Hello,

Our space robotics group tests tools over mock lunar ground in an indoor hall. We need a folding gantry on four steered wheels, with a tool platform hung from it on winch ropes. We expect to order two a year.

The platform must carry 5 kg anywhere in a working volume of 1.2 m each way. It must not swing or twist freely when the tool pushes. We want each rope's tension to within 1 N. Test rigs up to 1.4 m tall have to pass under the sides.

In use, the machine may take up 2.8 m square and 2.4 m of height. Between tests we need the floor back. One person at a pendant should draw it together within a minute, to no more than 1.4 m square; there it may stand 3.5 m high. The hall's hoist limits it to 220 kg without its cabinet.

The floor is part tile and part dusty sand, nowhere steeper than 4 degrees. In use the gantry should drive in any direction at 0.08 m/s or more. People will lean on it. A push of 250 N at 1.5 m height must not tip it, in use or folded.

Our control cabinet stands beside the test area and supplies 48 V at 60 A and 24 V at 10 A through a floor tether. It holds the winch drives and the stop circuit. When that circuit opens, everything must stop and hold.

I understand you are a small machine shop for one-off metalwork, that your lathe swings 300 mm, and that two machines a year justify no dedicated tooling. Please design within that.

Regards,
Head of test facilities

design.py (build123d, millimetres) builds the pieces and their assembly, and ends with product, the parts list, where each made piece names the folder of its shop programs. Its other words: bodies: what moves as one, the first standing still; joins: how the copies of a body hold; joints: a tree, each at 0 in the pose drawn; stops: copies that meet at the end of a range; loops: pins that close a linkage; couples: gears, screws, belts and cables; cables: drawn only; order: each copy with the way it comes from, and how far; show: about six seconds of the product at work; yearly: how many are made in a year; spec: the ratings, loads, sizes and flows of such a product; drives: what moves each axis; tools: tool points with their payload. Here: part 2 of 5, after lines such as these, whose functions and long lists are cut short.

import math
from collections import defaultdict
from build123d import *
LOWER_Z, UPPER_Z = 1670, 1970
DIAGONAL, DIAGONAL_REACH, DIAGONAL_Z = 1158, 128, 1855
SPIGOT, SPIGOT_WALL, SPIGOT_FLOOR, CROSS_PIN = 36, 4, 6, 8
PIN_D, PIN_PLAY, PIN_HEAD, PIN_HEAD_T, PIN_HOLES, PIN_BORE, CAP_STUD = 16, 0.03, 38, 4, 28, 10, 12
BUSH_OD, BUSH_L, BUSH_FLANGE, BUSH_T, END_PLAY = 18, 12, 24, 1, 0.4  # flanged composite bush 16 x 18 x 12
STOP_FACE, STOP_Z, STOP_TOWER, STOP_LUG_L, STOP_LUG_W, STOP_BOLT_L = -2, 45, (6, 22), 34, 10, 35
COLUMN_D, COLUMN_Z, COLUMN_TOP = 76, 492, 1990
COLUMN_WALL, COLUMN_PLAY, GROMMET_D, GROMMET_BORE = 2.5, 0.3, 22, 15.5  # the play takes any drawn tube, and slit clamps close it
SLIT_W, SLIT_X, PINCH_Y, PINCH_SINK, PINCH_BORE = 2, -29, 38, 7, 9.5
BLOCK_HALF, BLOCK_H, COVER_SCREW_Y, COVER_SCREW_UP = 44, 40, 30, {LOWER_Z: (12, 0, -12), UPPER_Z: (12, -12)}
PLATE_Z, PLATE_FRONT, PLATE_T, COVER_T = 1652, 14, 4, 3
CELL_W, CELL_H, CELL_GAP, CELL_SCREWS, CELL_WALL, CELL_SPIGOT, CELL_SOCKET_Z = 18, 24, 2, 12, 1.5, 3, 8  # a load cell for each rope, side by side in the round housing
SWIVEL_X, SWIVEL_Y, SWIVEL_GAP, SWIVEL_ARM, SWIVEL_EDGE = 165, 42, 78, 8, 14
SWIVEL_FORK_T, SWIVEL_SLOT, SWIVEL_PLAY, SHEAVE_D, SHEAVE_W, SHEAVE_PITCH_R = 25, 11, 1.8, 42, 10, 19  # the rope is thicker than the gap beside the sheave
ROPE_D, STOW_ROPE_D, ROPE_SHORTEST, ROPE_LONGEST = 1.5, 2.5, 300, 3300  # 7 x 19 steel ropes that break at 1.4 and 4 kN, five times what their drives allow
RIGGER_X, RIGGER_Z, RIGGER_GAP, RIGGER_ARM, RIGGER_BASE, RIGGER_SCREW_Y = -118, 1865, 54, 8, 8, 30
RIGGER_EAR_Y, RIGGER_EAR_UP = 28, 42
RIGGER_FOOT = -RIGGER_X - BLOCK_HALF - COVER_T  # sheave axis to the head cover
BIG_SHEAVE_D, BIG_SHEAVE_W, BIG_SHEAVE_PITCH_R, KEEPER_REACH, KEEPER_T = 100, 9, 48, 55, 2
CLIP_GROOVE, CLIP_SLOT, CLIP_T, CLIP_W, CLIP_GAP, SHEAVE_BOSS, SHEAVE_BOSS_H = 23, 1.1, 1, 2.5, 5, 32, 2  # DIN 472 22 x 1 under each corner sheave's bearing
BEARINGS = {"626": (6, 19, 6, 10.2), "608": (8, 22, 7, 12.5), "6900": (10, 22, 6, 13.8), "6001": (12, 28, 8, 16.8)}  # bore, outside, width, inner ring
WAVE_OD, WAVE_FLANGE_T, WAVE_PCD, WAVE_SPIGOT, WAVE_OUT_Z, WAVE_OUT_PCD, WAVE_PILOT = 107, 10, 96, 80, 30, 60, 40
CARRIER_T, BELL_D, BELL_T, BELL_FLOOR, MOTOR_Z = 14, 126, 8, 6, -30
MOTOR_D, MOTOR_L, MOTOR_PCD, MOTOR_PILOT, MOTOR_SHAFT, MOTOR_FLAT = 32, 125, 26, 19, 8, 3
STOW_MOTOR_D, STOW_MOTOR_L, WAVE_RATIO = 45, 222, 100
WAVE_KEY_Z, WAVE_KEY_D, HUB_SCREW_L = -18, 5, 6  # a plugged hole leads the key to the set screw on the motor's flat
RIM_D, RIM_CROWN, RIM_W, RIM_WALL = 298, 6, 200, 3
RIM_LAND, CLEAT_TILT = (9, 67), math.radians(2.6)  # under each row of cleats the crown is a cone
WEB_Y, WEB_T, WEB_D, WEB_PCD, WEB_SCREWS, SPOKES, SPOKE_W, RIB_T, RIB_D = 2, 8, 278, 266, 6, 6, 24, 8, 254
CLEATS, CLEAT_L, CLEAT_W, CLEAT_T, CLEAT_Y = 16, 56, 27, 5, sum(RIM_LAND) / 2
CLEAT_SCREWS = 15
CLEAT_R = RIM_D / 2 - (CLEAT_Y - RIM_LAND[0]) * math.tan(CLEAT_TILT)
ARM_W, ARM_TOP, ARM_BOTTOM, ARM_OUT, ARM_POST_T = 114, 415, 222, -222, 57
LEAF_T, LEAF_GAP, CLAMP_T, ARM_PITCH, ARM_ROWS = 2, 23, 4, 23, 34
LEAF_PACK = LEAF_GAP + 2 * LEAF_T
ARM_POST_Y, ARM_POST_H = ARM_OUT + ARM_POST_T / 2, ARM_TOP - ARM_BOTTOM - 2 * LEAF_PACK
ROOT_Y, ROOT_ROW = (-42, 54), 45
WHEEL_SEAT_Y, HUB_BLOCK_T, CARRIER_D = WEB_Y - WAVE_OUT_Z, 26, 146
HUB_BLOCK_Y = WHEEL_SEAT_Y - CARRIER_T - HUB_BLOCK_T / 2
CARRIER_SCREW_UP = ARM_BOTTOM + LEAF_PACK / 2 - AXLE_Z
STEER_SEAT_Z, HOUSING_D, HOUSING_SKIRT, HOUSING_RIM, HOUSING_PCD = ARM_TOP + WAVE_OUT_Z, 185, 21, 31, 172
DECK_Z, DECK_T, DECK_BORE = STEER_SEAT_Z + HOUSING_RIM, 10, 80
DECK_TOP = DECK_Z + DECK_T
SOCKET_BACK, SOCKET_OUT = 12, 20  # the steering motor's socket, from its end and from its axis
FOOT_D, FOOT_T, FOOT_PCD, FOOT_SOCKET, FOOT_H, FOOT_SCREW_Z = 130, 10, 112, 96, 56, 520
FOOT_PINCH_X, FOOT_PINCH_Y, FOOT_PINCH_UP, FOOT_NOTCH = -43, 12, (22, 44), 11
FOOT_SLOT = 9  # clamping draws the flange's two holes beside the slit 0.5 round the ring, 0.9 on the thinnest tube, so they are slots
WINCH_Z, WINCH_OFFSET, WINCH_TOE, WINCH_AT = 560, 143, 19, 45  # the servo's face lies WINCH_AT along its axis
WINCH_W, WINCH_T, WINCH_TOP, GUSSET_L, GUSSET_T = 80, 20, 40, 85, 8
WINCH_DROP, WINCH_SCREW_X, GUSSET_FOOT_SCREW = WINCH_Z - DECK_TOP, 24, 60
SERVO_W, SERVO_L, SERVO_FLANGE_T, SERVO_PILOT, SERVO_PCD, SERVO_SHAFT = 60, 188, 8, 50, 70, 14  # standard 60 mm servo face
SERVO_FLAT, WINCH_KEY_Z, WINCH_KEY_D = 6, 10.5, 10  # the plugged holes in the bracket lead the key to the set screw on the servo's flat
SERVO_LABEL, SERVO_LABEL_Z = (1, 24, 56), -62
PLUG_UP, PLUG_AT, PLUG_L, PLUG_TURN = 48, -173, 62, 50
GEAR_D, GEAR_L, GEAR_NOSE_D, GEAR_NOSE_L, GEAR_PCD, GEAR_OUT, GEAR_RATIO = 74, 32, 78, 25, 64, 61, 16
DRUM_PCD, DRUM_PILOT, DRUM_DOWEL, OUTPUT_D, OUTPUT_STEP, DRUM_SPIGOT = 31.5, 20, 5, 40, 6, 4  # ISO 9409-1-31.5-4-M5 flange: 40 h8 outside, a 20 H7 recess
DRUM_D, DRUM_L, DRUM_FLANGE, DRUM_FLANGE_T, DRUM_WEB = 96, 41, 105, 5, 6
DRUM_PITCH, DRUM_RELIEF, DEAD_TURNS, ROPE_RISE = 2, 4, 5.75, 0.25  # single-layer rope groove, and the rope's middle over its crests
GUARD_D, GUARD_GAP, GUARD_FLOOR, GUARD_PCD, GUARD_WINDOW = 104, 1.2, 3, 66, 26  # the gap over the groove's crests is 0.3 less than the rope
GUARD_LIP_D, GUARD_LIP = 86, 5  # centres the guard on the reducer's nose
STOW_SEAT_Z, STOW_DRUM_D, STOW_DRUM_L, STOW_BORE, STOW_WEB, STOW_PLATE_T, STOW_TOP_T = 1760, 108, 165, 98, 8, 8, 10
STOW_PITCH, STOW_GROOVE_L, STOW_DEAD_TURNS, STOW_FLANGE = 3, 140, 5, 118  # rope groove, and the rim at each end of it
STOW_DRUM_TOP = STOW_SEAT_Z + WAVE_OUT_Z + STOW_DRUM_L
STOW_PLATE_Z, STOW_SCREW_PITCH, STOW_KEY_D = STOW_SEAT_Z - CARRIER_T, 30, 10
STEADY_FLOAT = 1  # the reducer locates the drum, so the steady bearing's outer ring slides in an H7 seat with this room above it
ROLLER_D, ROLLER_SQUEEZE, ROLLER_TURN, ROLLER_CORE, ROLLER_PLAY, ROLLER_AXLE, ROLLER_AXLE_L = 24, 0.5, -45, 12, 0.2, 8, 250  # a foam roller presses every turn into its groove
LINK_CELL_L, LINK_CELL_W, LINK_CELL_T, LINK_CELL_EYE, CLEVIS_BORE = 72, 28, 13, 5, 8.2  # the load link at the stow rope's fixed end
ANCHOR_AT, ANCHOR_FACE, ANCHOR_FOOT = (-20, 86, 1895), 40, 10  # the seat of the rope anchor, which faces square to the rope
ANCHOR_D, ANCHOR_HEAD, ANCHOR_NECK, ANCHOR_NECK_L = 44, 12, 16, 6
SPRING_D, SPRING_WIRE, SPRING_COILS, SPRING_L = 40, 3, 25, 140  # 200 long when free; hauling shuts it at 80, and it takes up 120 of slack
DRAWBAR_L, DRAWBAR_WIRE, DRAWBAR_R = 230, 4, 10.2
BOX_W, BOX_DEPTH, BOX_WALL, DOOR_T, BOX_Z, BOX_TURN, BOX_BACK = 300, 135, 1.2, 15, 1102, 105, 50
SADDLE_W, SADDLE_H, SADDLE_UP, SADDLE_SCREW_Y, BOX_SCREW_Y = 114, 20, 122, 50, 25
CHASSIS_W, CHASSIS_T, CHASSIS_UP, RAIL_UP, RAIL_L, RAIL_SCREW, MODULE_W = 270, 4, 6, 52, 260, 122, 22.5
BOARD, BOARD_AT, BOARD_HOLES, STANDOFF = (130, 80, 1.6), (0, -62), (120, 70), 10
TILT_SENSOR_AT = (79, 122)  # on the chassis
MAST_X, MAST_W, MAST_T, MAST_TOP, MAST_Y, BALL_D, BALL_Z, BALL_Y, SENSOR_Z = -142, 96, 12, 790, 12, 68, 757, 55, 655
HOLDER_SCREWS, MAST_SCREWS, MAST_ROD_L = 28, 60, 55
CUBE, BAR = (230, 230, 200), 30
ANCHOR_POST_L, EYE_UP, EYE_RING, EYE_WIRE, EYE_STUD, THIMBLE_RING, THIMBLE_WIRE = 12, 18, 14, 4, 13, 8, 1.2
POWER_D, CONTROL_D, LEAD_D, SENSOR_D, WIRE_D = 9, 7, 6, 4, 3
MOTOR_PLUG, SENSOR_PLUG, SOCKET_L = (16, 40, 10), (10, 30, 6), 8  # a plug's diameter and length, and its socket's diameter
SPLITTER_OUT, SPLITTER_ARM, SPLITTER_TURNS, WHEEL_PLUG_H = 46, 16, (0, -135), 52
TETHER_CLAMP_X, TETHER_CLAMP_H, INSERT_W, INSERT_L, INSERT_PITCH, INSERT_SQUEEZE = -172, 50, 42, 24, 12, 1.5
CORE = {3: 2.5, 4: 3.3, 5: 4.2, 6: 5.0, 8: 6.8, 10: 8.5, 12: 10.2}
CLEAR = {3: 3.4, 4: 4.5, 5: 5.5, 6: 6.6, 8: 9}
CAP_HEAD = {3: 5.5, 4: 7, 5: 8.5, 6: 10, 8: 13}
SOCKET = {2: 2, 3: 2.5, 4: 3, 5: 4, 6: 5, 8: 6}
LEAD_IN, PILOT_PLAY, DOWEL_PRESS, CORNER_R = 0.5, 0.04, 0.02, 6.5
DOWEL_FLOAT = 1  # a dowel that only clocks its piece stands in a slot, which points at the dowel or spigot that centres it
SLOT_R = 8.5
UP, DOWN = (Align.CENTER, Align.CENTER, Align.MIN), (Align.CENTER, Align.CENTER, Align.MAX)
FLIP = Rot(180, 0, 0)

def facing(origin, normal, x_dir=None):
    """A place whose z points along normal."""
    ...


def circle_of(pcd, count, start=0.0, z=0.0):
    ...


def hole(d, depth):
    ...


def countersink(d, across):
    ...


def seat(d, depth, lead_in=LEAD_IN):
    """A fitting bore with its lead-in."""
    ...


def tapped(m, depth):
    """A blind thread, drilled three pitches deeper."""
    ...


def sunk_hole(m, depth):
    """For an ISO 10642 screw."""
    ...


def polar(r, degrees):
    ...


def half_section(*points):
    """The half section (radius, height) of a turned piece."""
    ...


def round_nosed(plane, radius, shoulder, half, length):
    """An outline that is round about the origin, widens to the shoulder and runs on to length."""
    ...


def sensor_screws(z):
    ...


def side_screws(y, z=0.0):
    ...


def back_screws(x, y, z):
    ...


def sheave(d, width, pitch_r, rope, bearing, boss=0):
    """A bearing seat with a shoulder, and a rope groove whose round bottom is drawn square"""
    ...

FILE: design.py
def make_corner_sheave():
    """Fitted with its boss down, so that its shoulder rests on the bearing; a circlip shuts the seat."""
    with BuildPart() as wheel:
        add(sheave(BIG_SHEAVE_D, BIG_SHEAVE_W, BIG_SHEAVE_PITCH_R, STOW_ROPE_D, "608", SHEAVE_BOSS_H))
        with Locations((0, 0, BEARINGS["608"][2] / 2 + CLIP_SLOT)):
            hole(CLIP_GROOVE, CLIP_SLOT)
        with Locations(*circle_of(BIG_SHEAVE_D * 0.58, 6, z=BIG_SHEAVE_W / 2)):
            hole(20, BIG_SHEAVE_W)
    return wheel.part


def spacer(bore, outside, length):
    with BuildPart() as sleeve:
        Cylinder(outside / 2, length, align=UP)
        Hole(bore / 2)
    return sleeve.part


def make_exit_spacer():
    return spacer(6.2, 10, (SWIVEL_SLOT - BEARINGS["626"][2]) / 2)


def make_swivel_spacer():
    """Between the fork and the inner ring of its upper bearing"""
    bore, _, width, land = BEARINGS["6900"]
    return spacer(bore + 0.1, land - 0.8, SWIVEL_ARM + SWIVEL_PLAY - width)


def make_corner_spacer():
    return spacer(8.2, 12, (RIGGER_GAP - BEARINGS["608"][2]) / 2 - KEEPER_T)


def rigger_ear_screws(x):
    return [at for up in (RIGGER_EAR_UP, -RIGGER_EAR_UP) for at in back_screws(x, RIGGER_EAR_Y, up)]


def make_outrigger():
    """Holds a corner sheave of the stow rope outside the head; the origin is the sheave's middle."""
    half, inner = RIGGER_SCREW_Y + 8, RIGGER_FOOT - RIGGER_BASE
    with BuildPart() as rigger:
        extrude(round_nosed(Plane.XY, 13, inner, half, RIGGER_FOOT), amount=RIGGER_GAP / 2 + RIGGER_ARM, both=True)
        with BuildSketch(Plane.XZ):
            with Locations((inner - 60, 0)):
                RectangleRounded(120, RIGGER_GAP, SLOT_R)
        extrude(amount=half, both=True, mode=Mode.SUBTRACT)
        with Locations((0, 0, RIGGER_GAP)):
            hole(8.2, 2 * RIGGER_GAP)
            with Locations((34, 0, 0)):
                hole(32, 2 * RIGGER_GAP)
        with Locations((inner + RIGGER_BASE / 2, 0, 0)):
            Box(RIGGER_BASE, 2 * half, 2 * (RIGGER_EAR_UP + 7))
        with Locations(*back_screws(inner, RIGGER_SCREW_Y, 0)):
            hole(CLEAR[6], RIGGER_BASE)
        with Locations(*rigger_ear_screws(inner)):
            hole(CLEAR[5], RIGGER_BASE)
    return rigger.part


def make_keeper_strip():
    with BuildPart() as strip:
        with BuildSketch():
            with Locations((-KEEPER_REACH / 2, 0)):
                SlotCenterToCenter(KEEPER_REACH, 16)
            Circle(8.4 / 2, mode=Mode.SUBTRACT)
            with Locations((-KEEPER_REACH, 0)):
                Circle(CLEAR[4] / 2, mode=Mode.SUBTRACT)
        extrude(amount=KEEPER_T)
    return strip.part


def make_keeper_post():
    return spacer(5, 8, RIGGER_GAP - 2 * KEEPER_T)


# ======== Wheel, arm and steering
def cleat_places():
    """On the rim, whose axis is z: a cleat's underside, its length along the axis."""
    return [Rot(0, 0, 360 * i / CLEATS) * facing((CLEAT_R, 0, side * CLEAT_Y), (math.cos(CLEAT_TILT), 0, side * math.sin(CLEAT_TILT)), (-side * math.sin(CLEAT_TILT), 0, math.cos(CLEAT_TILT)))
            for i in range(CLEATS) for side in (1, -1)]


def cleat_screws(z):
    return [Pos(side * CLEAT_SCREWS / 2, 0, z) for side in (1, -1)]


def make_rim():
    r, z, (near, far) = RIM_D / 2, RIM_W / 2, RIM_LAND
    fall = (far - near) * math.tan(CLEAT_TILT)
    with BuildPart() as rim:
        with BuildSketch(Plane.XZ):
            with BuildLine():
                for crest in (r, r - RIM_WALL):
                    Polyline((crest - fall, -far), (crest, -near), (crest, near), (crest - fall, far))
                    for side in (1, -1):
                        TangentArc((crest - fall, side * far), (crest - RIM_CROWN, side * z), tangent=(-fall, side * (far - near)))
                for side in (1, -1):
                    Line((r - RIM_CROWN, side * z), (r - RIM_CROWN - RIM_WALL, side * z))
            make_face()
            with Locations((RIB_D / 2, WEB_Y)):  # the rib that the web is screwed to
                Rectangle(r - 1 - RIB_D / 2, RIB_T, align=(Align.MIN, Align.MAX))
        revolve(axis=Axis.Z)
        with Locations(*circle_of(WEB_PCD, WEB_SCREWS, z=WEB_Y)):
            hole(5, RIB_T)
        with Locations(*[at * screw for at in cleat_places() for screw in cleat_screws(1)]):
            hole(CLEAR[4], RIM_WALL + 2)
    return rim.part


def make_web():
    with BuildPart() as web:
        with BuildSketch(mode=Mode.PRIVATE) as windows:
            Circle(RIB_D / 2 - 6)
            Circle(46, mode=Mode.SUBTRACT)
            with PolarLocations(RIB_D / 4, SPOKES):
                Rectangle(RIB_D / 2, SPOKE_W, mode=Mode.SUBTRACT)
            fillet(windows.vertices(), 8)
        with BuildSketch():
            Circle(WEB_D / 2)
            add(windows.sketch, mode=Mode.SUBTRACT)
        extrude(amount=WEB_T)
        with Locations((0, 0, WEB_T)):
            hole(WAVE_PILOT, WEB_T)
        with Locations(*output_screws(WEB_T)):
            hole(CLEAR[8], WEB_T)
        with Locations(*circle_of(WEB_PCD, WEB_SCREWS, z=WEB_T)):
            hole(CLEAR[5], WEB_T)
    return web.part


CLEAT_ARC = math.degrees(CLEAT_W / (CLEAT_R + CLEAT_T / 2))


def make_cleat():
    """Strip that is rolled to the rim, and tapped for two screws from inside the wheel."""
    with BuildPart() as cleat:
        with BuildSketch(Pos(0, 0, -CLEAT_R) * Rot(90 - CLEAT_ARC / 2, 0, 0)):
            with Locations((0, CLEAT_R + CLEAT_T / 2)):
                Rectangle(CLEAT_L, CLEAT_T)
        revolve(axis=Axis((0, 0, -CLEAT_R), (1, 0, 0)), revolution_arc=CLEAT_ARC)
        with Locations(*cleat_screws(CLEAT_T)):
            hole(4, CLEAT_T + 1)
    return cleat.part


def output_screws(z):
    return circle_of(WAVE_OUT_PCD, 8, 22.5, z)


def wave_screws(z):
    return circle_of(WAVE_PCD, 8, 22.5, z)


def motor_screws(z):
    return circle_of(MOTOR_PCD, 4, 45, z)


def wave_key_hole(r):
    return facing((r, 0, WAVE_KEY_Z), (1, 0, 0))


def cut_drive_seat():
    """For a strain wave unit above z = 0 and its motor bell below the plate; one ring of screws holds both."""
    seat(WAVE_SPIGOT, CARRIER_T)
    with Locations(FLIP * Pos(0, 0, CARRIER_T)):
        countersink(WAVE_SPIGOT, WAVE_SPIGOT + 2 * LEAD_IN)
    with Locations(*wave_screws(0)):
        hole(CLEAR[5], CARRIER_T)


def arm_row(y, z, count=5):
    return [Pos((i - (count - 1) / 2) * ARM_PITCH, y, z) for i in range(count)]


def post_rows(y, z):
    return arm_row(y - ARM_ROWS / 2, z) + arm_row(y + ARM_ROWS / 2, z)[::2]


def make_hub_carrier():
    """Carries the wheel's reducer; y is up."""
    with BuildPart() as carrier:
        with BuildSketch() as outline:
            Circle(CARRIER_D / 2)
            Rectangle(ARM_W, CARRIER_SCREW_UP + LEAF_PACK / 2, align=(Align.CENTER, Align.MIN))
            fillet([v for v in outline.vertices() if v.Y > 1], CORNER_R)
        extrude(amount=-CARRIER_T)
        cut_drive_seat()
        with Locations(*arm_row(CARRIER_SCREW_UP, 0, 4)):
            hole(CLEAR[6], CARRIER_T)
    return carrier.part


def make_motor_bell():
    pilot, back, floor = (WAVE_SPIGOT - PILOT_PLAY) / 2, -CARRIER_T - BELL_T, MOTOR_Z + BELL_FLOOR
    with BuildPart() as bell:
        revolve(half_section((MOTOR_PILOT / 2, MOTOR_Z), (39, MOTOR_Z), (40, MOTOR_Z + 1), (40, back), (BELL_D / 2 - 1, back), (BELL_D / 2, back + 1), (BELL_D / 2, -CARRIER_T),
                             (pilot, -CARRIER_T), (pilot, 4 - CARRIER_T - LEAD_IN), (pilot - LEAD_IN, 4 - CARRIER_T), (35, 4 - CARRIER_T), (35, floor), (MOTOR_PILOT / 2, floor)), Axis.Z)
        with Locations(*wave_screws(-CARRIER_T)):
            hole(CLEAR[5], BELL_T)
        with Locations(*motor_screws(floor)):
            hole(CLEAR[3], BELL_FLOOR)
        with Locations(wave_key_hole(BELL_D / 2)):
            hole(WAVE_KEY_D, BELL_D / 2)
    return bell.part


def leaf(y_end):
    """A spring steel leaf from the post inward. The pairs flex so that the four wheels share the load; they are drawn flat and rigid"""
    with BuildSketch() as outline:
        with Locations((0, ARM_OUT)):
            Rectangle(ARM_W, y_end - ARM_OUT, align=(Align.CENTER, Align.MIN))
        with Locations(*post_rows(ARM_POST_Y, 0)):
            Circle(CLEAR[6] / 2, mode=Mode.SUBTRACT)
    return outline.sketch


def make_long_leaf():
    with BuildPart() as part:
        extrude(leaf(ROOT_Y[1]), amount=LEAF_T)
        with Locations((0, 0, LEAF_T)):
            hole(WAVE_PILOT + 1, LEAF_T)
        with Locations(*output_screws(LEAF_T)):
            hole(CLEAR[8], LEAF_T)
        with Locations(*arm_row(ROOT_ROW, LEAF_T)):
            hole(CLEAR[6], LEAF_T)
    return part.part


def make_short_leaf():
    with BuildPart() as part:
        extrude(leaf(HUB_BLOCK_Y + HUB_BLOCK_T / 2 - 0.5), amount=LEAF_T)
        with Locations(*arm_row(HUB_BLOCK_Y, LEAF_T)):
            hole(CLEAR[6], LEAF_T)
    return part.part


def make_clamp_plate():
    with BuildPart() as plate:
        Box(ARM_W, ARM_POST_T, CLAMP_T, align=UP)
        with Locations(*post_rows(0, CLAMP_T)):
            hole(CLEAR[6], CLAMP_T)
    return plate.part


def make_leaf_spacer():
    with BuildPart() as block:
        with BuildSketch():
            Rectangle(ARM_W, ARM_POST_T)
            SlotOverall(ARM_W - 12, 20, mode=Mode.SUBTRACT)
        extrude(amount=LEAF_GAP)
        with Locations(*post_rows(0, LEAF_GAP)):
            hole(CLEAR[6], LEAF_GAP)
    return block.part


def make_root_block():
    with BuildPart() as block:
        with Locations((0, sum(ROOT_Y) / 2, 0)):
            Box(ARM_W, ROOT_Y[1] - ROOT_Y[0], LEAF_GAP, align=UP)
        with BuildSketch():
            with Locations((45, -2), (-45, -2)):
                SlotOverall(68, 14, rotation=90)
        extrude(amount=LEAF_GAP, mode=Mode.SUBTRACT)
        with Locations((0, 0, LEAF_GAP)):
            seat(WAVE_PILOT, LEAF_GAP)
        with Locations(*output_screws(LEAF_GAP)):
            hole(CLEAR[8], LEAF_GAP)
        with Locations(*arm_row(ROOT_ROW, LEAF_GAP)):
            hole(6, LEAF_GAP)
    return block.part


def make_arm_post():
    """Hollowed from the side that faces the wheel."""
    with BuildPart() as post:
        Box(ARM_W, ARM_POST_T, ARM_POST_H)
        with BuildSketch(Plane.XZ.offset(-ARM_POST_T / 2)):
            RectangleRounded(ARM_W - 8, ARM_POST_H - 38, SLOT_R)
        extrude(amount=ARM_POST_T - 4, mode=Mode.SUBTRACT)
        with Locations(*[turn * at for turn in (Rot(), Rot(0, 180, 0)) for at in post_rows(0, ARM_POST_H / 2)]):
            tapped(6, 11)
    return post.part


def make_hub_block():
    with BuildPart() as block:
        Box(ARM_W, HUB_BLOCK_T, LEAF_GAP)
        with Locations(*arm_row(0, LEAF_GAP / 2)):
            hole(6, LEAF_GAP)
        with Locations(*[at * facing((0, 0, 0), (0, 1, 0)) for at in arm_row(HUB_BLOCK_T / 2, 0, 4)]):
            tapped(6, 13)
    return block.part


def deck_screws(z):
    return [Rot(0, 0, turn) * Pos(HOUSING_PCD / 2, 0, z) for turn in (160, -160, 25, -25)]


def flange_screws(z):
    return circle_of(FOOT_PCD, 4, 45, z)


def make_steering_housing():
    """Drawn as the drive is: the reducer sits on z = 0, so the skirt points to +z; it is fitted upside down."""
    r, rim = HOUSING_D / 2, HOUSING_PCD / 2 - 6
    with BuildPart() as housing:
        revolve(half_section((0, 0), (r - 3, 0), (r - 3, HOUSING_SKIRT), (r - 1, HOUSING_SKIRT), (r, HOUSING_SKIRT - 1), (r, 1 - HOUSING_RIM), (r - 1, -HOUSING_RIM),
                             (rim, -HOUSING_RIM), (rim, -CARRIER_T), (0, -CARRIER_T)), Axis.Z)
        cut_drive_seat()
        with Locations(*[FLIP * at for at in deck_screws(HOUSING_RIM)]):
            tapped(6, 12)
        with Locations(wave_key_hole(r)):
            hole(WAVE_KEY_D, r)
    return housing.part


def winch_frame(side):
    """In the leg: origin at the servo's face, z along the axis toward the drum, y up."""
    return Rot(0, 0, -side * WINCH_TOE) * facing((WINCH_AT, side * WINCH_OFFSET, WINCH_Z), (1, 0, 0), (0, 1, 0))


def winch_foot_screws(down):
    """In the winch's frame: two under the bracket's wall and one under each gusset, pointing up."""
    spots = [(side * WINCH_SCREW_X, WINCH_T / 2) for side in (1, -1)] + [(side * (WINCH_W - GUSSET_T) / 2, -GUSSET_FOOT_SCREW) for side in (1, -1)]
    return [facing((x, -WINCH_DROP - down, z), (0, -1, 0)) for x, z in spots]


def make_deck():
    """A disc with a wing under each winch."""
    with BuildPart() as deck:
        with BuildSketch() as outline:
            Circle(HOUSING_D / 2)
            for side in (1, -1):
                with Locations(Rot(0, 0, -side * WINCH_TOE) * Pos(WINCH_AT + (WINCH_T - GUSSET_L) / 2, side * (WINCH_OFFSET - WINCH_W / 2))):
                    RectangleRounded(WINCH_T + GUSSET_L, 2 * WINCH_W + 4, 3)
            Circle(DECK_BORE / 2 + 0.1, mode=Mode.SUBTRACT)
            for side in (1, -1):
                with Locations(Rot(0, 0, -side * WINCH_TOE) * Pos(WINCH_AT - GUSSET_L / 2 + 3, side * WINCH_OFFSET)):
                    RectangleRounded(GUSSET_L - 20, WINCH_W - 2 * GUSSET_T - 16, 8, mode=Mode.SUBTRACT)
        extrude(amount=DECK_T)
        with Locations(*deck_screws(DECK_T)):
            hole(CLEAR[6], DECK_T)
        with Locations(*flange_screws(DECK_T)):
            hole(6, DECK_T)
        with Locations(*[Pos(0, 0, -DECK_Z) * winch_frame(side) * at for side in (1, -1) for at in winch_foot_screws(DECK_T)]):
            hole(CLEAR[5], DECK_T)
    return deck.part


def foot_pinch_screws():
    return [facing((FOOT_PINCH_X, FOOT_PINCH_Y, z), (0, 1, 0)) for z in FOOT_PINCH_UP]


def make_column_foot():
    """Slit from end to end, and clamped on the column before it is screwed to the deck"""
    bore, floor, pilot = (COLUMN_D + COLUMN_PLAY) / 2, COLUMN_Z - DECK_TOP, DECK_BORE / 2 - 0.1
    with BuildPart() as foot:
        revolve(half_section((34, -4), (pilot - LEAD_IN, -4), (pilot, LEAD_IN - 4), (pilot, 0), (FOOT_D / 2, 0), (FOOT_D / 2, FOOT_T - 1), (FOOT_D / 2 - 1, FOOT_T), (FOOT_SOCKET / 2, FOOT_T),
                             (FOOT_SOCKET / 2, FOOT_H - 2), (FOOT_SOCKET / 2 - 2, FOOT_H), (bore + 1, FOOT_H), (bore, FOOT_H - 1), (bore, floor), (34, floor)), Axis.Z)
        with Locations(*flange_screws(FOOT_T)):
            hole(CLEAR[6], FOOT_T)
        with BuildSketch():
            with PolarLocations(FOOT_PCD / 2, 2, 135, 180):
                SlotOverall(FOOT_SLOT, CLEAR[6] + COLUMN_PLAY, rotation=90)
        extrude(amount=FOOT_T, mode=Mode.SUBTRACT)
        with Locations(*side_screws(FOOT_SOCKET / 2, FOOT_SCREW_Z - DECK_TOP)):
            hole(6, 12)
        with BuildSketch(Plane.XZ, mode=Mode.PRIVATE) as notches:
            with Locations(*[(FOOT_PINCH_X - FOOT_NOTCH / 2, z) for z in FOOT_PINCH_UP]):
                SlotCenterToCenter(FOOT_NOTCH, FOOT_NOTCH)
        for side in (1, -1):
            extrude(Pos(0, side * FOOT_PINCH_Y, 0) * notches.sketch, amount=FOOT_D / 2, dir=(0, side, 0), mode=Mode.SUBTRACT)
        with Locations(*foot_pinch_screws()):
            hole(CLEAR[5], FOOT_PINCH_Y)
            hole(5, FOOT_D / 2)
        Box(FOOT_D, SLIT_W, 2 * FOOT_H, align=(Align.MAX, Align.CENTER, Align.CENTER), mode=Mode.SUBTRACT)
    return foot.part


# ======== Winches
def winch_key_holes(r):
    return [facing((side * r, 0, WINCH_KEY_Z), (side, 0, 0)) for side in (1, -1)]


def make_winch_bracket():
    """The servo sits on z = 0, between two gussets, and the reducer on the other face; both are centred in one bore."""
    with BuildPart() as bracket:
        with BuildSketch(Plane.YZ):
            Polygon((-WINCH_DROP, WINCH_T), (-WINCH_DROP, -GUSSET_L), (8 - WINCH_DROP, -GUSSET_L), (WINCH_TOP, -12), (WINCH_TOP, WINCH_T), align=None)
        extrude(amount=WINCH_W / 2, both=True)
        Box(WINCH_W - 2 * GUSSET_T, 4 * WINCH_DROP, GUSSET_L, align=DOWN, mode=Mode.SUBTRACT)
        with Locations(Pos(0, 0, WINCH_T), FLIP):
            seat(SERVO_PILOT, WINCH_T)
        with Locations(*circle_of(SERVO_PCD, 4, 45, WINCH_T)):
            hole(5, WINCH_T)
        with Locations(*[FLIP * at for at in gear_screws(0)]):
            hole(CLEAR[5], WINCH_T)
            hole(10, 6)
        with Locations(*winch_foot_screws(0)):
            tapped(5, 12)
        with Locations(*winch_key_holes(WINCH_W / 2)):
            hole(WINCH_KEY_D, WINCH_W / 2)
    return bracket.part


def gear_screws(z):
    """Clear of the servo's screws and of the gussets."""
    return [Rot(0, 0, turn) * Pos(GEAR_PCD / 2, 0, z) for turn in (68, 112, -68, -112)]


def winch_drum():
    """The helical rope groove is cut like a thread, and drawn plain"""
    r, neck, pilot = DRUM_D / 2, DRUM_L - DRUM_FLANGE_T, (DRUM_PILOT - PILOT_PLAY) / 2
    with BuildPart() as drum:
        revolve(half_section((0, -DRUM_SPIGOT), (pilot - LEAD_IN, -DRUM_SPIGOT), (pilot, LEAD_IN - DRUM_SPIGOT), (pilot, 0),
                             (r - 1.5, 0), (r, 1.5), (r, neck - DRUM_RELIEF), (r - 1.5, neck - DRUM_RELIEF), (r - 1.5, neck), (DRUM_FLANGE / 2, neck),
                             (DRUM_FLANGE / 2, DRUM_L - 1), (DRUM_FLANGE / 2 - 1, DRUM_L), (r - 5, DRUM_L), (r - 6, DRUM_L - 1), (r - 6, DRUM_WEB), (0, DRUM_WEB)), Axis.Z)
        with Locations(*circle_of(DRUM_PCD, 4, 45, DRUM_WEB)):
            hole(CLEAR[5], DRUM_WEB)
        with BuildSketch():
            with Locations((DRUM_PCD / 2, 0)):
                SlotOverall(DRUM_DOWEL + DOWEL_FLOAT, DRUM_DOWEL)
        extrude(amount=DRUM_WEB, mode=Mode.SUBTRACT)
        with Locations(facing((0, r, neck - DRUM_RELIEF / 2), (0, 1, 0))):  # the rope's end is swaged behind this hole
            hole(2.5, 8)
    return drum.part


def make_right_hand_drum():
    return winch_drum()


def make_left_hand_drum():
    """A leg's two winches are mirror images, and so are their rope grooves."""
    return winch_drum()


def guard_screws(z):
    return circle_of(GUARD_PCD, 3, 90, z)


def make_drum_guard():
    """A turned cup, centred on the reducer's nose, that keeps a slack rope in its groove; the rope leaves by the window on one side or the other."""
    gap = GEAR_OUT - GEAR_L - GEAR_NOSE_L
    length = gap + DRUM_L - DRUM_FLANGE_T - 1
    with BuildPart() as guard:
        Cylinder(GUARD_D / 2, length, align=UP)
        chamfer(guard.edges().sort_by(Axis.Z)[0], 1)
        Cylinder(GUARD_LIP_D / 2, GUARD_LIP, align=DOWN)
        with Locations(FLIP * Pos(0, 0, GUARD_LIP)):
            seat(GEAR_NOSE_D, GUARD_LIP)
        with Locations((0, 0, length)):
            seat(DRUM_D + 2 * GUARD_GAP, length - GUARD_FLOOR)
            hole(OUTPUT_D + 2, length)
        with Locations(*guard_screws(GUARD_FLOOR)):
            sunk_hole(3, GUARD_FLOOR)
        with BuildSketch(Plane.YZ):
            with Locations((GUARD_WINDOW / 2 - 3, gap + GUARD_WINDOW / 2)):
                RectangleRounded(GUARD_WINDOW, GUARD_WINDOW, 3.2)
        extrude(amount=GUARD_D, both=True, mode=Mode.SUBTRACT)
    return guard.part


def tether_clamp_screws(z):
    return [Pos(TETHER_CLAMP_X, side * (INSERT_W / 2 + 7), z) for side in (1, -1)]


def make_tether_plate():
    """Takes the tether's pull to the deck"""
    end, half = TETHER_CLAMP_X - INSERT_L / 2 - 5, INSERT_W / 2 + 14
    with BuildPart() as plate:
        with BuildSketch() as outline:
            Polygon((-70, 44), (-92, 44), (end, half), (end, -half), (-92, -44), (-70, -44), align=None)
            fillet(outline.vertices(), 4)
            with Locations((-116, 0)):
                SlotOverall(68, 40, mode=Mode.SUBTRACT)
        extrude(amount=DECK_T)
        with Locations(*deck_screws(DECK_T)[:2]):
            hole(CLEAR[6], DECK_T)
        with Locations(*tether_clamp_screws(DECK_T)):
            hole(6, DECK_T)
    return plate.part


def make_tether_clamp():
    """A bridge that squeezes the rubber insert round the tether's nine cables"""
    with BuildPart() as clamp:
        with BuildSketch(Plane.YZ.offset(TETHER_CLAMP_X)):
            Rectangle(INSERT_W + 28, TETHER_CLAMP_H, align=(Align.CENTER, Align.MIN))
            RectangleRounded(INSERT_W, 2 * INSERT_W, CORNER_R, mode=Mode.SUBTRACT)
        extrude(amount=INSERT_L / 2, both=True)
        with Locations(*tether_clamp_screws(TETHER_CLAMP_H)):
            hole(CLEAR[6], TETHER_CLAMP_H)
    return clamp.part


# ======== Stow winch; origins lie on its drum's axis, x toward the column
ROLLER_AT = Pos(polar((STOW_DRUM_D + ROLLER_D) / 2 - ROLLER_SQUEEZE, ROLLER_TURN))


def stow_plate_screws(z):
    return [facing((RIGGER_FOOT, side * STOW_SCREW_PITCH, z), (1, 0, 0)) for side in (1, -1)]


def stow_top_screws(z):
    return [Pos(RIGGER_FOOT - STOW_PLATE_T / 2, side * STOW_SCREW_PITCH / 2, z) for side in (1, -1)]


def make_stow_plate():
    """Flat: x across the head, y upward from its lower edge; z = 0 lies on the head cover."""
    top = COLUMN_TOP - STOW_PLATE_Z
    with BuildPart() as plate:
        with BuildSketch():
            Rectangle(2 * (BLOCK_HALF + PLATE_T), top, align=(Align.CENTER, Align.MIN))
            with Locations((0, top / 2)):
                SlotOverall(top - 70, 34, rotation=90, mode=Mode.SUBTRACT)
        extrude(amount=STOW_PLATE_T)
        with Locations(*[facing((side * STOW_SCREW_PITCH, CARRIER_T / 2, 0), (0, 0, -1)) for side in (1, -1)]):
            sunk_hole(5, STOW_PLATE_T)
        with Locations(*[(side * RIGGER_SCREW_Y, RIGGER_Z - STOW_PLATE_Z, STOW_PLATE_T) for side in (1, -1)]):
            hole(CLEAR[6], STOW_PLATE_T)
        with Locations(*[(side * COVER_SCREW_Y, UPPER_Z + up - STOW_PLATE_Z, STOW_PLATE_T) for side in (1, -1) for up in COVER_SCREW_UP[UPPER_Z]]):
            hole(CLEAR[4], STOW_PLATE_T)
        with Locations(*[facing((side * STOW_SCREW_PITCH / 2, top, STOW_PLATE_T / 2), (0, 1, 0)) for side in (1, -1)]):
            tapped(4, 12)
    return plate.part

def make_stow_carrier():
    back = RIGGER_FOOT - STOW_PLATE_T
    with BuildPart() as carrier:
        extrude(round_nosed(Plane.XY, BELL_D / 2 + 3, back, BLOCK_HALF + PLATE_T, back), amount=-CARRIER_T, dir=(0, 0, 1))
        cut_drive_seat()
        with Locations(*[Pos(-STOW_PLATE_T, 0, 0) * at for at in stow_plate_screws(-CARRIER_T / 2)]):
            tapped(5, 10)
        with Locations(ROLLER_AT):
            seat(ROLLER_AXLE - DOWEL_PRESS, CARRIER_T)
    return carrier.part


def make_stow_drum():
    """The helical rope groove is cut like a thread from the top down to the relief, and drawn plain"""
    r, relief = STOW_DRUM_D / 2, STOW_DRUM_L - STOW_GROOVE_L
    with BuildPart() as drum:
        revolve(half_section((WAVE_PILOT / 2 + LEAD_IN, 0), (r - 1, 0), (r, 1), (r, relief - 8), (STOW_FLANGE / 2, relief - 8), (STOW_FLANGE / 2, relief - 5),
                             (r - 2, relief - 5), (r - 2, relief), (r, relief), (r, STOW_DRUM_L - 2), (r - 2, STOW_DRUM_L),
                             (STOW_BORE / 2 + LEAD_IN, STOW_DRUM_L), (STOW_BORE / 2, STOW_DRUM_L - LEAD_IN), (STOW_BORE / 2, STOW_WEB), (WAVE_PILOT / 2, STOW_WEB), (WAVE_PILOT / 2, LEAD_IN)), Axis.Z)
        with Locations(*output_screws(STOW_WEB)):
            hole(CLEAR[8], STOW_WEB)
        with Locations(facing((0, r, relief - 2.5), (0, 1, 0))):  # the rope's end is swaged behind this hole
            hole(3.2, 8)
    return drum.part


def make_stow_lid():
    """Pressed into the drum; its stub runs in the steady bearing, and its holes pass a key to the drum's screws"""
    plug, (bore, _, width, _) = (STOW_BORE + 0.09) / 2, BEARINGS["6001"]
    shoulder, r = COLUMN_TOP - STOW_DRUM_TOP, bore / 2 + 0.005
    with BuildPart() as lid:
        revolve(half_section((0, -6), (plug - 1, -6), (plug, -5), (plug, 0), (STOW_FLANGE / 2, 0), (STOW_FLANGE / 2, 3), (8, 3), (8, shoulder), (r, shoulder),
                             (r, shoulder + width + 3), (r - 1, shoulder + width + 4), (0, shoulder + width + 4)), Axis.Z)
        with Locations(*output_screws(3)):
            hole(STOW_KEY_D, 9)
    return lid.part


def make_stow_top():
    _, od, width, _ = BEARINGS["6001"]
    with BuildPart() as top:
        extrude(round_nosed(Plane.XY, 24, ROLLER_AT.position.X, ROLLER_CORE - ROLLER_AT.position.Y - 2, RIGGER_FOOT), amount=STOW_TOP_T, dir=(0, 0, 1))
        with Locations(FLIP):
            seat(od, width + STEADY_FLOAT)
            hole(od - 4, STOW_TOP_T)
        with Locations(*stow_top_screws(STOW_TOP_T)):
            hole(CLEAR[4], STOW_TOP_T)
        with Locations(ROLLER_AT * FLIP):
            seat(ROLLER_AXLE + ROLLER_PLAY, STOW_TOP_T)
    return top.part


def make_pressure_roller():
    """Turns on its axle between the stow winch's carrier and top, and carries the foam sleeve"""
    return spacer(ROLLER_AXLE + ROLLER_PLAY, ROLLER_CORE, COLUMN_TOP - STOW_SEAT_Z - 1)


def make_roller_sleeve():
    """Its bore is 3 % under the roller's size, and grips it"""
    return spacer(ROLLER_CORE - 0.4, ROLLER_D, STOW_GROOVE_L)


ANCHOR_SEAT = facing(ANCHOR_AT, (-1, 1, 0), (1, 1, 0))


def anchor_block_screws(down=0.0):
    return [side_screws(BLOCK_HALF + PLATE_T + ANCHOR_FOOT, z - down)[0] for z in (DIAGONAL_Z, UPPER_Z)]


def make_anchor_block():
    """A wedge on the head's side plate; x and y are the leg's, and z = 0 is the rope's height"""
    (x, y, z), base, slant = ANCHOR_AT, BLOCK_HALF + PLATE_T, polar(ANCHOR_FACE / 2, 45).X
    with BuildPart() as block:
        with BuildSketch():
            Polygon((x - slant, base), (PLATE_FRONT, base), (PLATE_FRONT, y - slant), (x + slant, y + slant), (x - slant, y - slant), align=None)
        extrude(amount=ANCHOR_FACE / 2, both=True)
        with Locations((x - slant, base, DIAGONAL_Z - z - 10)):
            Box(PLATE_FRONT - x + slant, ANCHOR_FOOT, UPPER_Z - DIAGONAL_Z + 20, align=Align.MIN)
        with Locations(*anchor_block_screws(z)):
            hole(CLEAR[6], ANCHOR_FOOT)
        with Locations(Pos(0, 0, -z) * ANCHOR_SEAT):
            tapped(8, 17)
    return block.part


def make_rope_anchor():
    """The closed eye of the stow rope's load link lies round its neck, shut in by its head."""
    r, top = ANCHOR_D / 2, ANCHOR_NECK_L + ANCHOR_HEAD
    with BuildPart() as anchor:
        revolve(half_section((0, 0), (ANCHOR_NECK / 2, 0), (ANCHOR_NECK / 2, ANCHOR_NECK_L), (r - 1, ANCHOR_NECK_L), (r, ANCHOR_NECK_L + 1), (r, top - 1), (r - 1, top), (0, top)), Axis.Z)
        with Locations((0, 0, top)):
            hole(CLEAR[8], top)
            hole(CAP_HEAD[8] + 1, 8)
    return anchor.part


# ======== Box: x across, y up, z outward from the column's axis
def clamp_half(depth):
    """Half of a split clamp, along y; a gap of 2 mm stays between the halves."""
    with BuildSketch(Plane.XZ) as outline:
        Polygon((-SADDLE_W / 2, 1), (SADDLE_W / 2, 1), (SADDLE_W / 2, 20), (32, depth), (-32, depth), (-SADDLE_W / 2, 20), align=None)
        Circle(COLUMN_D / 2, mode=Mode.SUBTRACT)
    return outline.sketch


def make_box_saddle():
    with BuildPart() as saddle:
        extrude(clamp_half(BOX_BACK), amount=SADDLE_H / 2, both=True)
        with Locations(*[facing((side * SADDLE_SCREW_Y, 0, 1), (0, 0, -1)) for side in (1, -1)]):
            tapped(6, 13)
        with Locations(*[(side * BOX_SCREW_Y, 0, BOX_BACK) for side in (1, -1)]):
            tapped(5, 10)
    return saddle.part


def make_box_strap():
    with BuildPart() as strap:
        with BuildSketch(Plane.XZ) as outline:
            Circle(COLUMN_D / 2 + 5)
            Rectangle(SADDLE_W, 2 * 11)
            fillet([v for v in outline.vertices() if abs(v.X) < SADDLE_W / 2 - 1], 3.2)
            Circle(COLUMN_D / 2, mode=Mode.SUBTRACT)
            with Locations((0, 1)):
                Rectangle(2 * SADDLE_W, SADDLE_W, align=(Align.CENTER, Align.MAX), mode=Mode.SUBTRACT)
        extrude(amount=SADDLE_H / 2, both=True)
        with Locations(*[(side * SADDLE_SCREW_Y, 0, 11) for side in (1, -1)]):
            hole(CLEAR[6], 10)
    return strap.part


def box_screws(z):
    return [Pos(side * BOX_SCREW_Y, way * SADDLE_UP, z) for way in (1, -1) for side in (1, -1)]


def board_screws(z):
    return [Pos(BOARD_AT[0] + i * BOARD_HOLES[0] / 2, BOARD_AT[1] + j * BOARD_HOLES[1] / 2, z) for i in (1, -1) for j in (1, -1)]


def rail_screws(z):
    return [Pos(side * RAIL_SCREW, RAIL_UP, z) for side in (1, -1)]


def make_chassis():
    with BuildPart() as chassis:
        with BuildSketch():
            RectangleRounded(CHASSIS_W, CHASSIS_W, 8)
            with Locations(BOARD_AT), GridLocations(CHASSIS_W - 70, 0, 2, 1):
                RectangleRounded(50, 120, 8, mode=Mode.SUBTRACT)
        extrude(amount=CHASSIS_T)
        with Locations(*box_screws(CHASSIS_T)):
            hole(CLEAR[5], CHASSIS_T)
        with Locations(*board_screws(CHASSIS_T)):
            hole(3, CHASSIS_T)
        with Locations(*rail_screws(CHASSIS_T), *[Pos(*TILT_SENSOR_AT) * at for at in sensor_screws(CHASSIS_T)]):
            hole(4, CHASSIS_T)
    return chassis.part


def make_sensor_board():
    """Feeds the load cells and runs the lock actuators either way"""
    with BuildPart() as board:
        Box(*BOARD, align=UP)
        with GridLocations(*BOARD_HOLES, 2, 2):
            Hole(1.6)
    return board.part


# ======== Survey target on the front right leg
def mast_screws(z):
    return [Pos(MAST_X + side * MAST_SCREWS / 2, MAST_Y, z) for side in (1, -1)]


MAST_ROD = (MAST_X, -10)


def make_mast_foot():
    with BuildPart() as foot:
        with BuildSketch() as outline:
            Polygon((-70, 44), (-92, 44), (MAST_X - MAST_W / 2, 24), (MAST_X - MAST_W / 2, -16), (-92, -44), (-70, -44), align=None)
            fillet(outline.vertices(), 4)
        extrude(amount=DECK_T)
        with Locations(*deck_screws(DECK_T)[:2], *mast_screws(DECK_T), (*MAST_ROD, DECK_T)):
            hole(CLEAR[6], DECK_T)
    return foot.part


def holder_screws(z):
    return [Pos(side * HOLDER_SCREWS / 2, 0, z) for side in (1, -1)]


BALL_SEAT_Z = BALL_Z - BALL_D / 2 - 8


def make_mast_plate():
    """Flat: y upward from its foot."""
    base = DECK_TOP + DECK_T
    with BuildPart() as plate:
        with BuildSketch() as outline:
            Rectangle(MAST_W, MAST_TOP - base, align=(Align.CENTER, Align.MIN))
            fillet(outline.vertices().group_by(Axis.Y)[-1], 12)
        extrude(amount=MAST_T)
        with Locations(*[Pos(0, z - base, 0) * at for z in (BALL_SEAT_Z - 10, SENSOR_Z) for at in holder_screws(MAST_T)]):
            hole(4, MAST_T)
        with Locations(*[facing((side * MAST_SCREWS / 2, 0, MAST_T / 2), (0, -1, 0)) for side in (1, -1)]):
            tapped(6, 12)
    return plate.part


HOLDER_OUT = BALL_Y - MAST_Y - MAST_T / 2  # mast plate to the ball's axis


def make_ball_holder():
    with BuildPart() as holder:
        with BuildSketch(Plane.XZ) as outline:
            Rectangle(42, HOLDER_OUT + 14, align=(Align.CENTER, Align.MIN))
            chamfer(outline.vertices().group_by(Axis.Y)[-1], 2)
        extrude(amount=10, both=True)
        with Locations(*holder_screws(HOLDER_OUT + 14)):
            hole(CLEAR[4], HOLDER_OUT + 14)
            hole(7.5, HOLDER_OUT)
        with Locations(facing((0, 10, HOLDER_OUT), (0, 1, 0))):
            hole(CLEAR[6], 20)
    return holder.part


def make_sensor_holder():
    """A printed cradle for a round sensor."""
    with BuildPart() as holder:
        Box(48, 40, HOLDER_OUT + 22, align=UP)
        chamfer(holder.edges().group_by(Axis.Z)[-1], 4)
        with Locations(facing((0, 20, HOLDER_OUT), (0, 1, 0))):
            hole(16, 40)
        with Locations(*holder_screws(HOLDER_OUT + 22)):
            hole(CLEAR[4], HOLDER_OUT + 22)
            hole(8, HOLDER_OUT + 8)
    return holder.part


# ======== Cube
def bar_section():
    """A closed 30 x 30 extrusion with four chambers and a screw port."""
    with BuildSketch() as section:
        RectangleRounded(BAR, BAR, 1)
        Circle(CORE[5] / 2, mode=Mode.SUBTRACT)
        with PolarLocations(0, 4):
            Polygon((6, -4.2), (12, -10.2), (13, -10.2), (13, 10.2), (12, 10.2), (6, 4.2), align=None, mode=Mode.SUBTRACT)
    return section.sketch


def cube_bar(length):
    with BuildPart() as bar:
        extrude(bar_section(), amount=length / 2, both=True)
        with Locations(*[facing((0, 0, way * length / 2), (0, 0, way)) for way in (1, -1)]):
            hole(5, 14)
    return bar.part


def make_cube_rail():
    return cube_bar(CUBE[0] - 2 * BAR)


def make_cube_post():
    return cube_bar(CUBE[2] - 2 * BAR)


CORNER_WALL, ANCHOR_STUD = 4, 15


def make_cube_corner():
    """Bars meet its three - faces. Each screw goes in from the far face, whose mouth is tapped M12."""
    with BuildPart() as corner:
        Box(BAR, BAR, BAR)
        with Locations(*[facing(Vector(way) * BAR / 2, way) for way in ((1, 0, 0), (0, 1, 0), (0, 0, 1))]):
            hole(CLEAR[5], BAR)
            hole(CORE[12] + 0.05, BAR - CORNER_WALL)
            hole(12, ANCHOR_STUD + 1)
    return corner.part


def make_anchor_post():
    """M12 into the corner, M6 for the eye."""
    with BuildPart() as post:
        revolve(half_section((0, ANCHOR_POST_L), (10, ANCHOR_POST_L), (11, ANCHOR_POST_L - 1), (11, 0), (4.8, 0), (4.8, -2.5), (6, -2.5), (6, 1.2 - ANCHOR_STUD), (4.8, -ANCHOR_STUD), (0, -ANCHOR_STUD)), Axis.Z)
        with Locations((0, 0, ANCHOR_POST_L)):
            tapped(6, EYE_STUD + 2)
        with Locations((0, 12.5, ANCHOR_POST_L), (0, -12.5, ANCHOR_POST_L)):  # spanner flats
            Box(20, 6, 7, align=DOWN, mode=Mode.SUBTRACT)
    return post.part


# ======== Bought parts
def cut_socket(across, z, depth):
    extrude(Pos(0, 0, z) * hexagon(across), amount=-depth, mode=Mode.SUBTRACT)


def hexagon(across):
    with BuildSketch() as outline:
        RegularPolygon(across / 2, 6, major_radius=False)
    return outline.sketch


def make_cap_screw(m, length):
    """ISO 4762"""
    with BuildPart() as screw:
        Cylinder(CAP_HEAD[m] / 2, m, align=UP)
        Cylinder(m / 2, length, align=DOWN)
        cut_socket(SOCKET[m], m, 0.55 * m)
    return screw.part


def make_button_screw(m, length):
    """ISO 7380"""
    r, h = {4: 3.8, 6: 5.25}[m], 0.55 * m
    with BuildPart() as screw:
        revolve(half_section((0, -length), (m / 2, -length), (m / 2, 0), (r, 0), (r, 0.3 * h), (0.55 * r, h), (0, h)), Axis.Z)
        cut_socket(SOCKET[m - 1], h, 0.6 * h)
    return screw.part


def make_sunk_screw(m, length):
    """ISO 10642"""
    with BuildPart() as screw:
        revolve(half_section((0, -length), (m / 2, -length), (m / 2, -0.62 * m), (1.12 * m, 0), (0, 0)), Axis.Z)
        cut_socket(SOCKET[m - 1], 0, 0.4 * m)
    return screw.part


def make_set_screw(m, length):
    """ISO 4026"""
    with BuildPart() as screw:
        Cylinder(m / 2, length, align=DOWN)
        chamfer(screw.edges().sort_by(Axis.Z)[0], LEAD_IN)
        cut_socket(m / 2, 0, 0.39 * length)
    return screw.part


def make_stop_bolt():
    """ISO 4017 M8, threaded up to its head."""
    with BuildPart() as bolt:
        extrude(hexagon(13), amount=5.3)
        Cylinder(4, STOP_BOLT_L, align=DOWN)
    return bolt.part


def make_nut(m, across, height):
    with BuildPart() as nut:
        extrude(hexagon(across), amount=height)
        Hole(m / 2)
    return nut.part


def make_lock_nut(m, across, steel, height):
    """ISO 10511"""
    with BuildPart() as nut:
        extrude(hexagon(across), amount=steel)
        Cylinder(0.47 * across, height, align=UP)
        Hole(m / 2)
    return nut.part


def make_dowel(d, length):
    """ISO 2338"""
    with BuildPart() as pin:
        Cylinder(d / 2, length, align=UP)
        chamfer(pin.edges().filter_by(GeomType.CIRCLE), d / 10)
    return pin.part


def make_spring_pin(length):
    """ISO 8752, as it sits in its drilled hole; free, it is 8.5 to 8.8 across."""
    with BuildPart() as pin:
        with Locations((0, 0, -length / 2)):
            Cylinder(CROSS_PIN / 2, length)
            chamfer(pin.edges().filter_by(GeomType.CIRCLE), 1.8, 0.75)
            Cylinder(CROSS_PIN / 2 - 1.5, length, mode=Mode.SUBTRACT)
        with Locations((0, -CROSS_PIN / 2, -length / 2)):
            Box(0.96, CROSS_PIN, length, mode=Mode.SUBTRACT)
    return pin.part


def make_bush():
    """The flange's underside is z = 0."""
    with BuildPart() as bush:
        Cylinder(BUSH_FLANGE / 2, BUSH_T, align=UP)
        Cylinder(BUSH_OD / 2, BUSH_L - BUSH_T, align=DOWN)
        Hole(PIN_D / 2 + 0.01)
    return bush.part


def make_inner_ring(size):
    bore, _, width, land = BEARINGS[size]
    return spacer(bore, land, width)


def make_outer_ring(size):
    """With the balls and seals, drawn as one"""
    _, outside, width, land = BEARINGS[size]
    with BuildPart() as ring:
        race = outside / 2 - 1.8
        revolve(half_section((land / 2 + 0.03, 0.3), (race, 0.3), (race, 0), (outside / 2, 0), (outside / 2, width), (race, width), (race, width - 0.3), (land / 2 + 0.03, width - 0.3)), Axis.Z)
    return ring.part


def make_wave_housing():
    """Circular spline, seal and outer ring of the crossed roller bearing."""
    spigot = (WAVE_SPIGOT - PILOT_PLAY) / 2
    with BuildPart() as housing:
        revolve(half_section((32.1, -8), (spigot - LEAD_IN, -8), (spigot, LEAD_IN - 8), (spigot, 0), (WAVE_OD / 2, 0), (WAVE_OD / 2, WAVE_FLANGE_T), (43, WAVE_FLANGE_T), (43, WAVE_OUT_Z - 2),
                             (38.05, WAVE_OUT_Z - 2), (38.05, 23), (41, 20), (38.05, 17), (38.05, 12), (33, 12), (33, 3), (32.1, 3)), Axis.Z)
        with Locations(*wave_screws(WAVE_FLANGE_T)):
            hole(5, WAVE_FLANGE_T)
    return housing.part


def make_wave_output():
    """Flexspline cup and output flange; the row of crossed rollers is drawn as a ridge"""
    pilot = (WAVE_PILOT - PILOT_PLAY) / 2
    with BuildPart() as output:
        revolve(half_section((0, 12.3), (31, 12.3), (31, -7), (32, -7), (32, 12.3), (38, 12.3), (38, 17.1), (40.9, 20), (38, 22.9), (38, WAVE_OUT_Z), (pilot, WAVE_OUT_Z),
                             (pilot, WAVE_OUT_Z + 5 - LEAD_IN), (pilot - LEAD_IN, WAVE_OUT_Z + 5), (0, WAVE_OUT_Z + 5)), Axis.Z)
        with Locations(*output_screws(WAVE_OUT_Z)):
            hole(8, 15)
    return output.part


def flatted(d, flat):
    with BuildSketch() as section:
        Circle(d / 2)
        with Locations((flat, 0)):
            Rectangle(d, d, align=(Align.MIN, Align.CENTER), mode=Mode.SUBTRACT)
    return section.sketch


def make_wave_generator():
    with BuildPart() as cam:
        revolve(half_section((0, WAVE_KEY_Z - 4), (10, WAVE_KEY_Z - 4), (10, -6), (30.9, -6), (30.9, 3), (0, 3)), Axis.Z)
        extrude(flatted(MOTOR_SHAFT, MOTOR_FLAT), amount=-MOTOR_Z, both=True, mode=Mode.SUBTRACT)
        with Locations(wave_key_hole(10)):
            hole(4, 10)
    return cam.part


def end_socket(length):
    return facing((0, 0, -length), (0, 0, -1), (1, 0, 0))


STEER_SOCKET = facing((-SOCKET_OUT, 0, SOCKET_BACK - MOTOR_L), (-1, 0, 0), (0, 0, -1))
CELL_SOCKET = facing((0, -CELL_H / 2, CELL_SOCKET_Z), (0, -1, 0))
LINK_CELL_SOCKET = facing((LINK_CELL_L / 2 + 6, LINK_CELL_W / 2, 0), (0, 1, 0))


def add_socket(at, plug):
    """A keyed socket on its collar; the key and the contacts are not drawn"""
    with Locations(at):
        Cylinder(plug[0] / 2, SOCKET_L, align=DOWN)
        Cylinder(plug[2] / 2, SOCKET_L, align=UP)


def make_plug(d, length, socket):
    """With the ring that locks it."""
    with BuildPart() as plug:
        revolve(half_section((socket / 2, 0), (d / 2, 0), (d / 2, 10), (d / 2 - 1, 11), (d / 2 - 1, length - 6), (socket / 2, length), (0, length), (0, SOCKET_L + 0.5), (socket / 2, SOCKET_L + 0.5)), Axis.Z)
    return plug.part


WHEEL_LEAD_Y = ARM_OUT - CONTROL_D / 2 - 0.3
WHEEL_PLUG_OUT = WHEEL_SEAT_Y + MOTOR_Z - MOTOR_L - WHEEL_LEAD_Y


def make_wheel_plug():
    """Angled, so that its lead rises on the face of the arm post."""
    d, _, socket = MOTOR_PLUG
    with BuildPart() as plug:
        add(make_plug(d, WHEEL_PLUG_OUT, socket))
        with Locations(facing((0, d, WHEEL_PLUG_OUT), (0, -1, 0))):
            Cylinder(d / 2, d + WHEEL_PLUG_H, align=UP)
    return plug.part


def splitter_sockets():
    return [Rot(0, 0, turn) * facing((SPLITTER_ARM, 0, SPLITTER_OUT), (1, 0, 0)) for turn in SPLITTER_TURNS]


def make_leg_splitter():
    """Its long nose reaches through the column's wall, and the sleeve that unlatches it stays outside"""
    d, _, socket = MOTOR_PLUG
    with BuildPart() as splitter:
        revolve(half_section((socket / 2, 0), (d / 2, 0), (d / 2, 26), (10, 26), (10, SPLITTER_OUT - 10), (13, SPLITTER_OUT - 10), (13, SPLITTER_OUT + 9), (12, SPLITTER_OUT + 10), (0, SPLITTER_OUT + 10),
                             (0, SOCKET_L + 0.5), (socket / 2, SOCKET_L + 0.5)), Axis.Z)
        for at in splitter_sockets():
            add_socket(at, MOTOR_PLUG)
    return splitter.part


def make_lead_coupling(d, length):
    with BuildPart() as coupling:
        Cylinder(d / 2, length)
        chamfer(coupling.edges().filter_by(GeomType.CIRCLE), d / 5)
    return coupling.part


def make_hole_plug(d):
    with BuildPart() as plug:
        Cylinder(d / 2 + 1, 1, align=UP)
        Cylinder(d / 2 + 0.15, 5, align=DOWN)
    return plug.part


def make_tether_insert():
    """Slit to each hole; its lips lie on both faces of the clamp"""
    with BuildPart() as insert:
        with BuildSketch(Plane.YZ) as core:
            Rectangle(INSERT_W, INSERT_W + INSERT_SQUEEZE, align=(Align.CENTER, Align.MIN))
            fillet(core.vertices().group_by(Axis.Y)[-1], CORNER_R)
        extrude(amount=INSERT_L / 2, both=True)
        with GridLocations(INSERT_L + 4, 0, 2, 1):
            Box(4, INSERT_W + 8, INSERT_W + 4, align=UP)
        with BuildSketch(Plane.YZ):
            with Locations((0, INSERT_W / 2)):
                with GridLocations(INSERT_PITCH, INSERT_PITCH, 3, 3):
                    Circle(POWER_D / 2)
        extrude(amount=INSERT_L, both=True, mode=Mode.SUBTRACT)
    return insert.part


DRAWBAR_SPAN = 2 * DRAWBAR_L - SPRING_L - DRAWBAR_WIRE  # between the middles of its two eyes


def make_drawbar_spring():
    """Two wire drawbars with closed eyes pass through a compression spring and hook over its far ends; it lies along x. The coils are drawn as rings"""
    r, wire, pitch = SPRING_D / 2, DRAWBAR_WIRE / 2, SPRING_L / SPRING_COILS
    waist = polar(DRAWBAR_R, 45)
    x, y = 2 * waist.X, 2 * waist.Y - DRAWBAR_R
    with BuildPart(mode=Mode.PRIVATE) as drawbar:
        with BuildLine() as path:
            CenterArc((0, 0), DRAWBAR_R, 45, 270)
            for side in (1, -1):
                Line((DRAWBAR_L, side * y), (x, side * y))
                TangentArc((x, side * y), (waist.X, side * waist.Y), tangent=(-1, 0))
        with BuildSketch(Plane((DRAWBAR_L, y), z_dir=(1, 0, 0))):
            Circle(wire)
        sweep(path=path.wire())
        with Locations(*[(DRAWBAR_L, side * (y + r - wire) / 2) for side in (1, -1)]):
            Box(DRAWBAR_WIRE + 0.5, r - y + wire + 0.5, DRAWBAR_WIRE + 0.5)
    start = (DRAWBAR_SPAN - SPRING_L) / 2
    rings = [(start + (i + share) * pitch, r - dip) for i in range(SPRING_COILS) for share, dip in ((0, 2), (0.3, 0), (0.7, 0))]
    with BuildPart() as spring:
        with BuildSketch():
            Polygon(*rings, (start + SPRING_L, r - 2), (start + SPRING_L, r - SPRING_WIRE), (start, r - SPRING_WIRE), align=None)
        revolve(axis=Axis.X)
        with Locations(Pos(), Pos(DRAWBAR_SPAN, 0, 0) * Rot(90, 0, 180)):
            add(drawbar.part)
    return spring.part


def gearmotor_case(d, length, socket):
    """Gearhead, motor, brake, encoder and driver in one stack below z = 0."""
    r, pilot = d / 2, (MOTOR_PILOT - PILOT_PLAY) / 2
    seams = [point for z in (-0.25 * length, -0.72 * length, -0.88 * length) for point in ((r, z + 0.6), (r - 0.6, z), (r, z - 0.6))]
    with BuildPart() as case:
        revolve(half_section((0, 2), (pilot, 2), (pilot, 0), (r, 0), *seams, (r, 1 - length), (r - 1, -length), (0, -length)), Axis.Z)
        with Locations((0, 0, 2)):
            hole(MOTOR_SHAFT + 0.1, 22.2)
        with Locations(*motor_screws(0)):
            hole(3, 6)
        add_socket(socket, MOTOR_PLUG)
    return case.part


def make_wheel_motor():
    return gearmotor_case(MOTOR_D, MOTOR_L, end_socket(MOTOR_L))


def make_steering_motor():
    return gearmotor_case(MOTOR_D, MOTOR_L, STEER_SOCKET)


def make_stow_motor():
    return gearmotor_case(STOW_MOTOR_D, STOW_MOTOR_L, end_socket(STOW_MOTOR_L))


def make_gearmotor_shaft():
    with BuildPart() as shaft:
        with Locations((0, 0, 6)):
            Cylinder(MOTOR_SHAFT / 2, 26, align=DOWN)
        extrude(flatted(MOTOR_SHAFT, MOTOR_FLAT), amount=-MOTOR_Z)
    return shaft.part


def make_servo():
    """The flange is z = 0; brake and encoder lie under the rear cover."""
    with BuildPart() as servo:
        with BuildSketch():
            RectangleRounded(SERVO_W, SERVO_W, 4)
        extrude(amount=-SERVO_L)
        chamfer(servo.edges().group_by(Axis.Z)[0], 2)
        with Locations(*[Pos(i * SERVO_W / 2, j * SERVO_W / 2, -SERVO_FLANGE_T) for i in (1, -1) for j in (1, -1)]):
            Box(22, 22, SERVO_L, align=DOWN, mode=Mode.SUBTRACT)
        with BuildSketch(Plane.XY.offset(-SERVO_L + 46)):  # joint of the rear cover
            Rectangle(SERVO_W + 2, SERVO_W + 2)
            Rectangle(SERVO_W - 2, SERVO_W - 2, mode=Mode.SUBTRACT)
        extrude(amount=1, mode=Mode.SUBTRACT)
        with Locations((SERVO_W / 2, 0, SERVO_LABEL_Z)):  # rating plate
            Box(*SERVO_LABEL)
        Cylinder((SERVO_PILOT - PILOT_PLAY) / 2, 3, align=UP)
        with Locations(*circle_of(SERVO_PCD, 4, 45)):
            hole(CLEAR[5], SERVO_FLANGE_T)
        with Locations((0, 0, 3)):
            hole(SERVO_SHAFT + 0.1, 43.2)
    return servo.part


def make_servo_socket():
    """The angled socket that turns on the servo's rear cover; its mouth points to +z."""
    with BuildPart() as socket:
        with Locations(facing((0, 0, -12), (0, -1, 0))):
            Cylinder(10, PLUG_UP - SERVO_W / 2, align=UP)
        Cylinder(10.5, 24, align=DOWN)
        Cylinder(6, 10, align=UP)
    return socket.part


def make_servo_shaft():
    with BuildPart() as shaft:
        with Locations((0, 0, 6)):
            Cylinder(SERVO_SHAFT / 2, 46, align=DOWN)
        extrude(flatted(SERVO_SHAFT, SERVO_FLAT), amount=30)
    return shaft.part
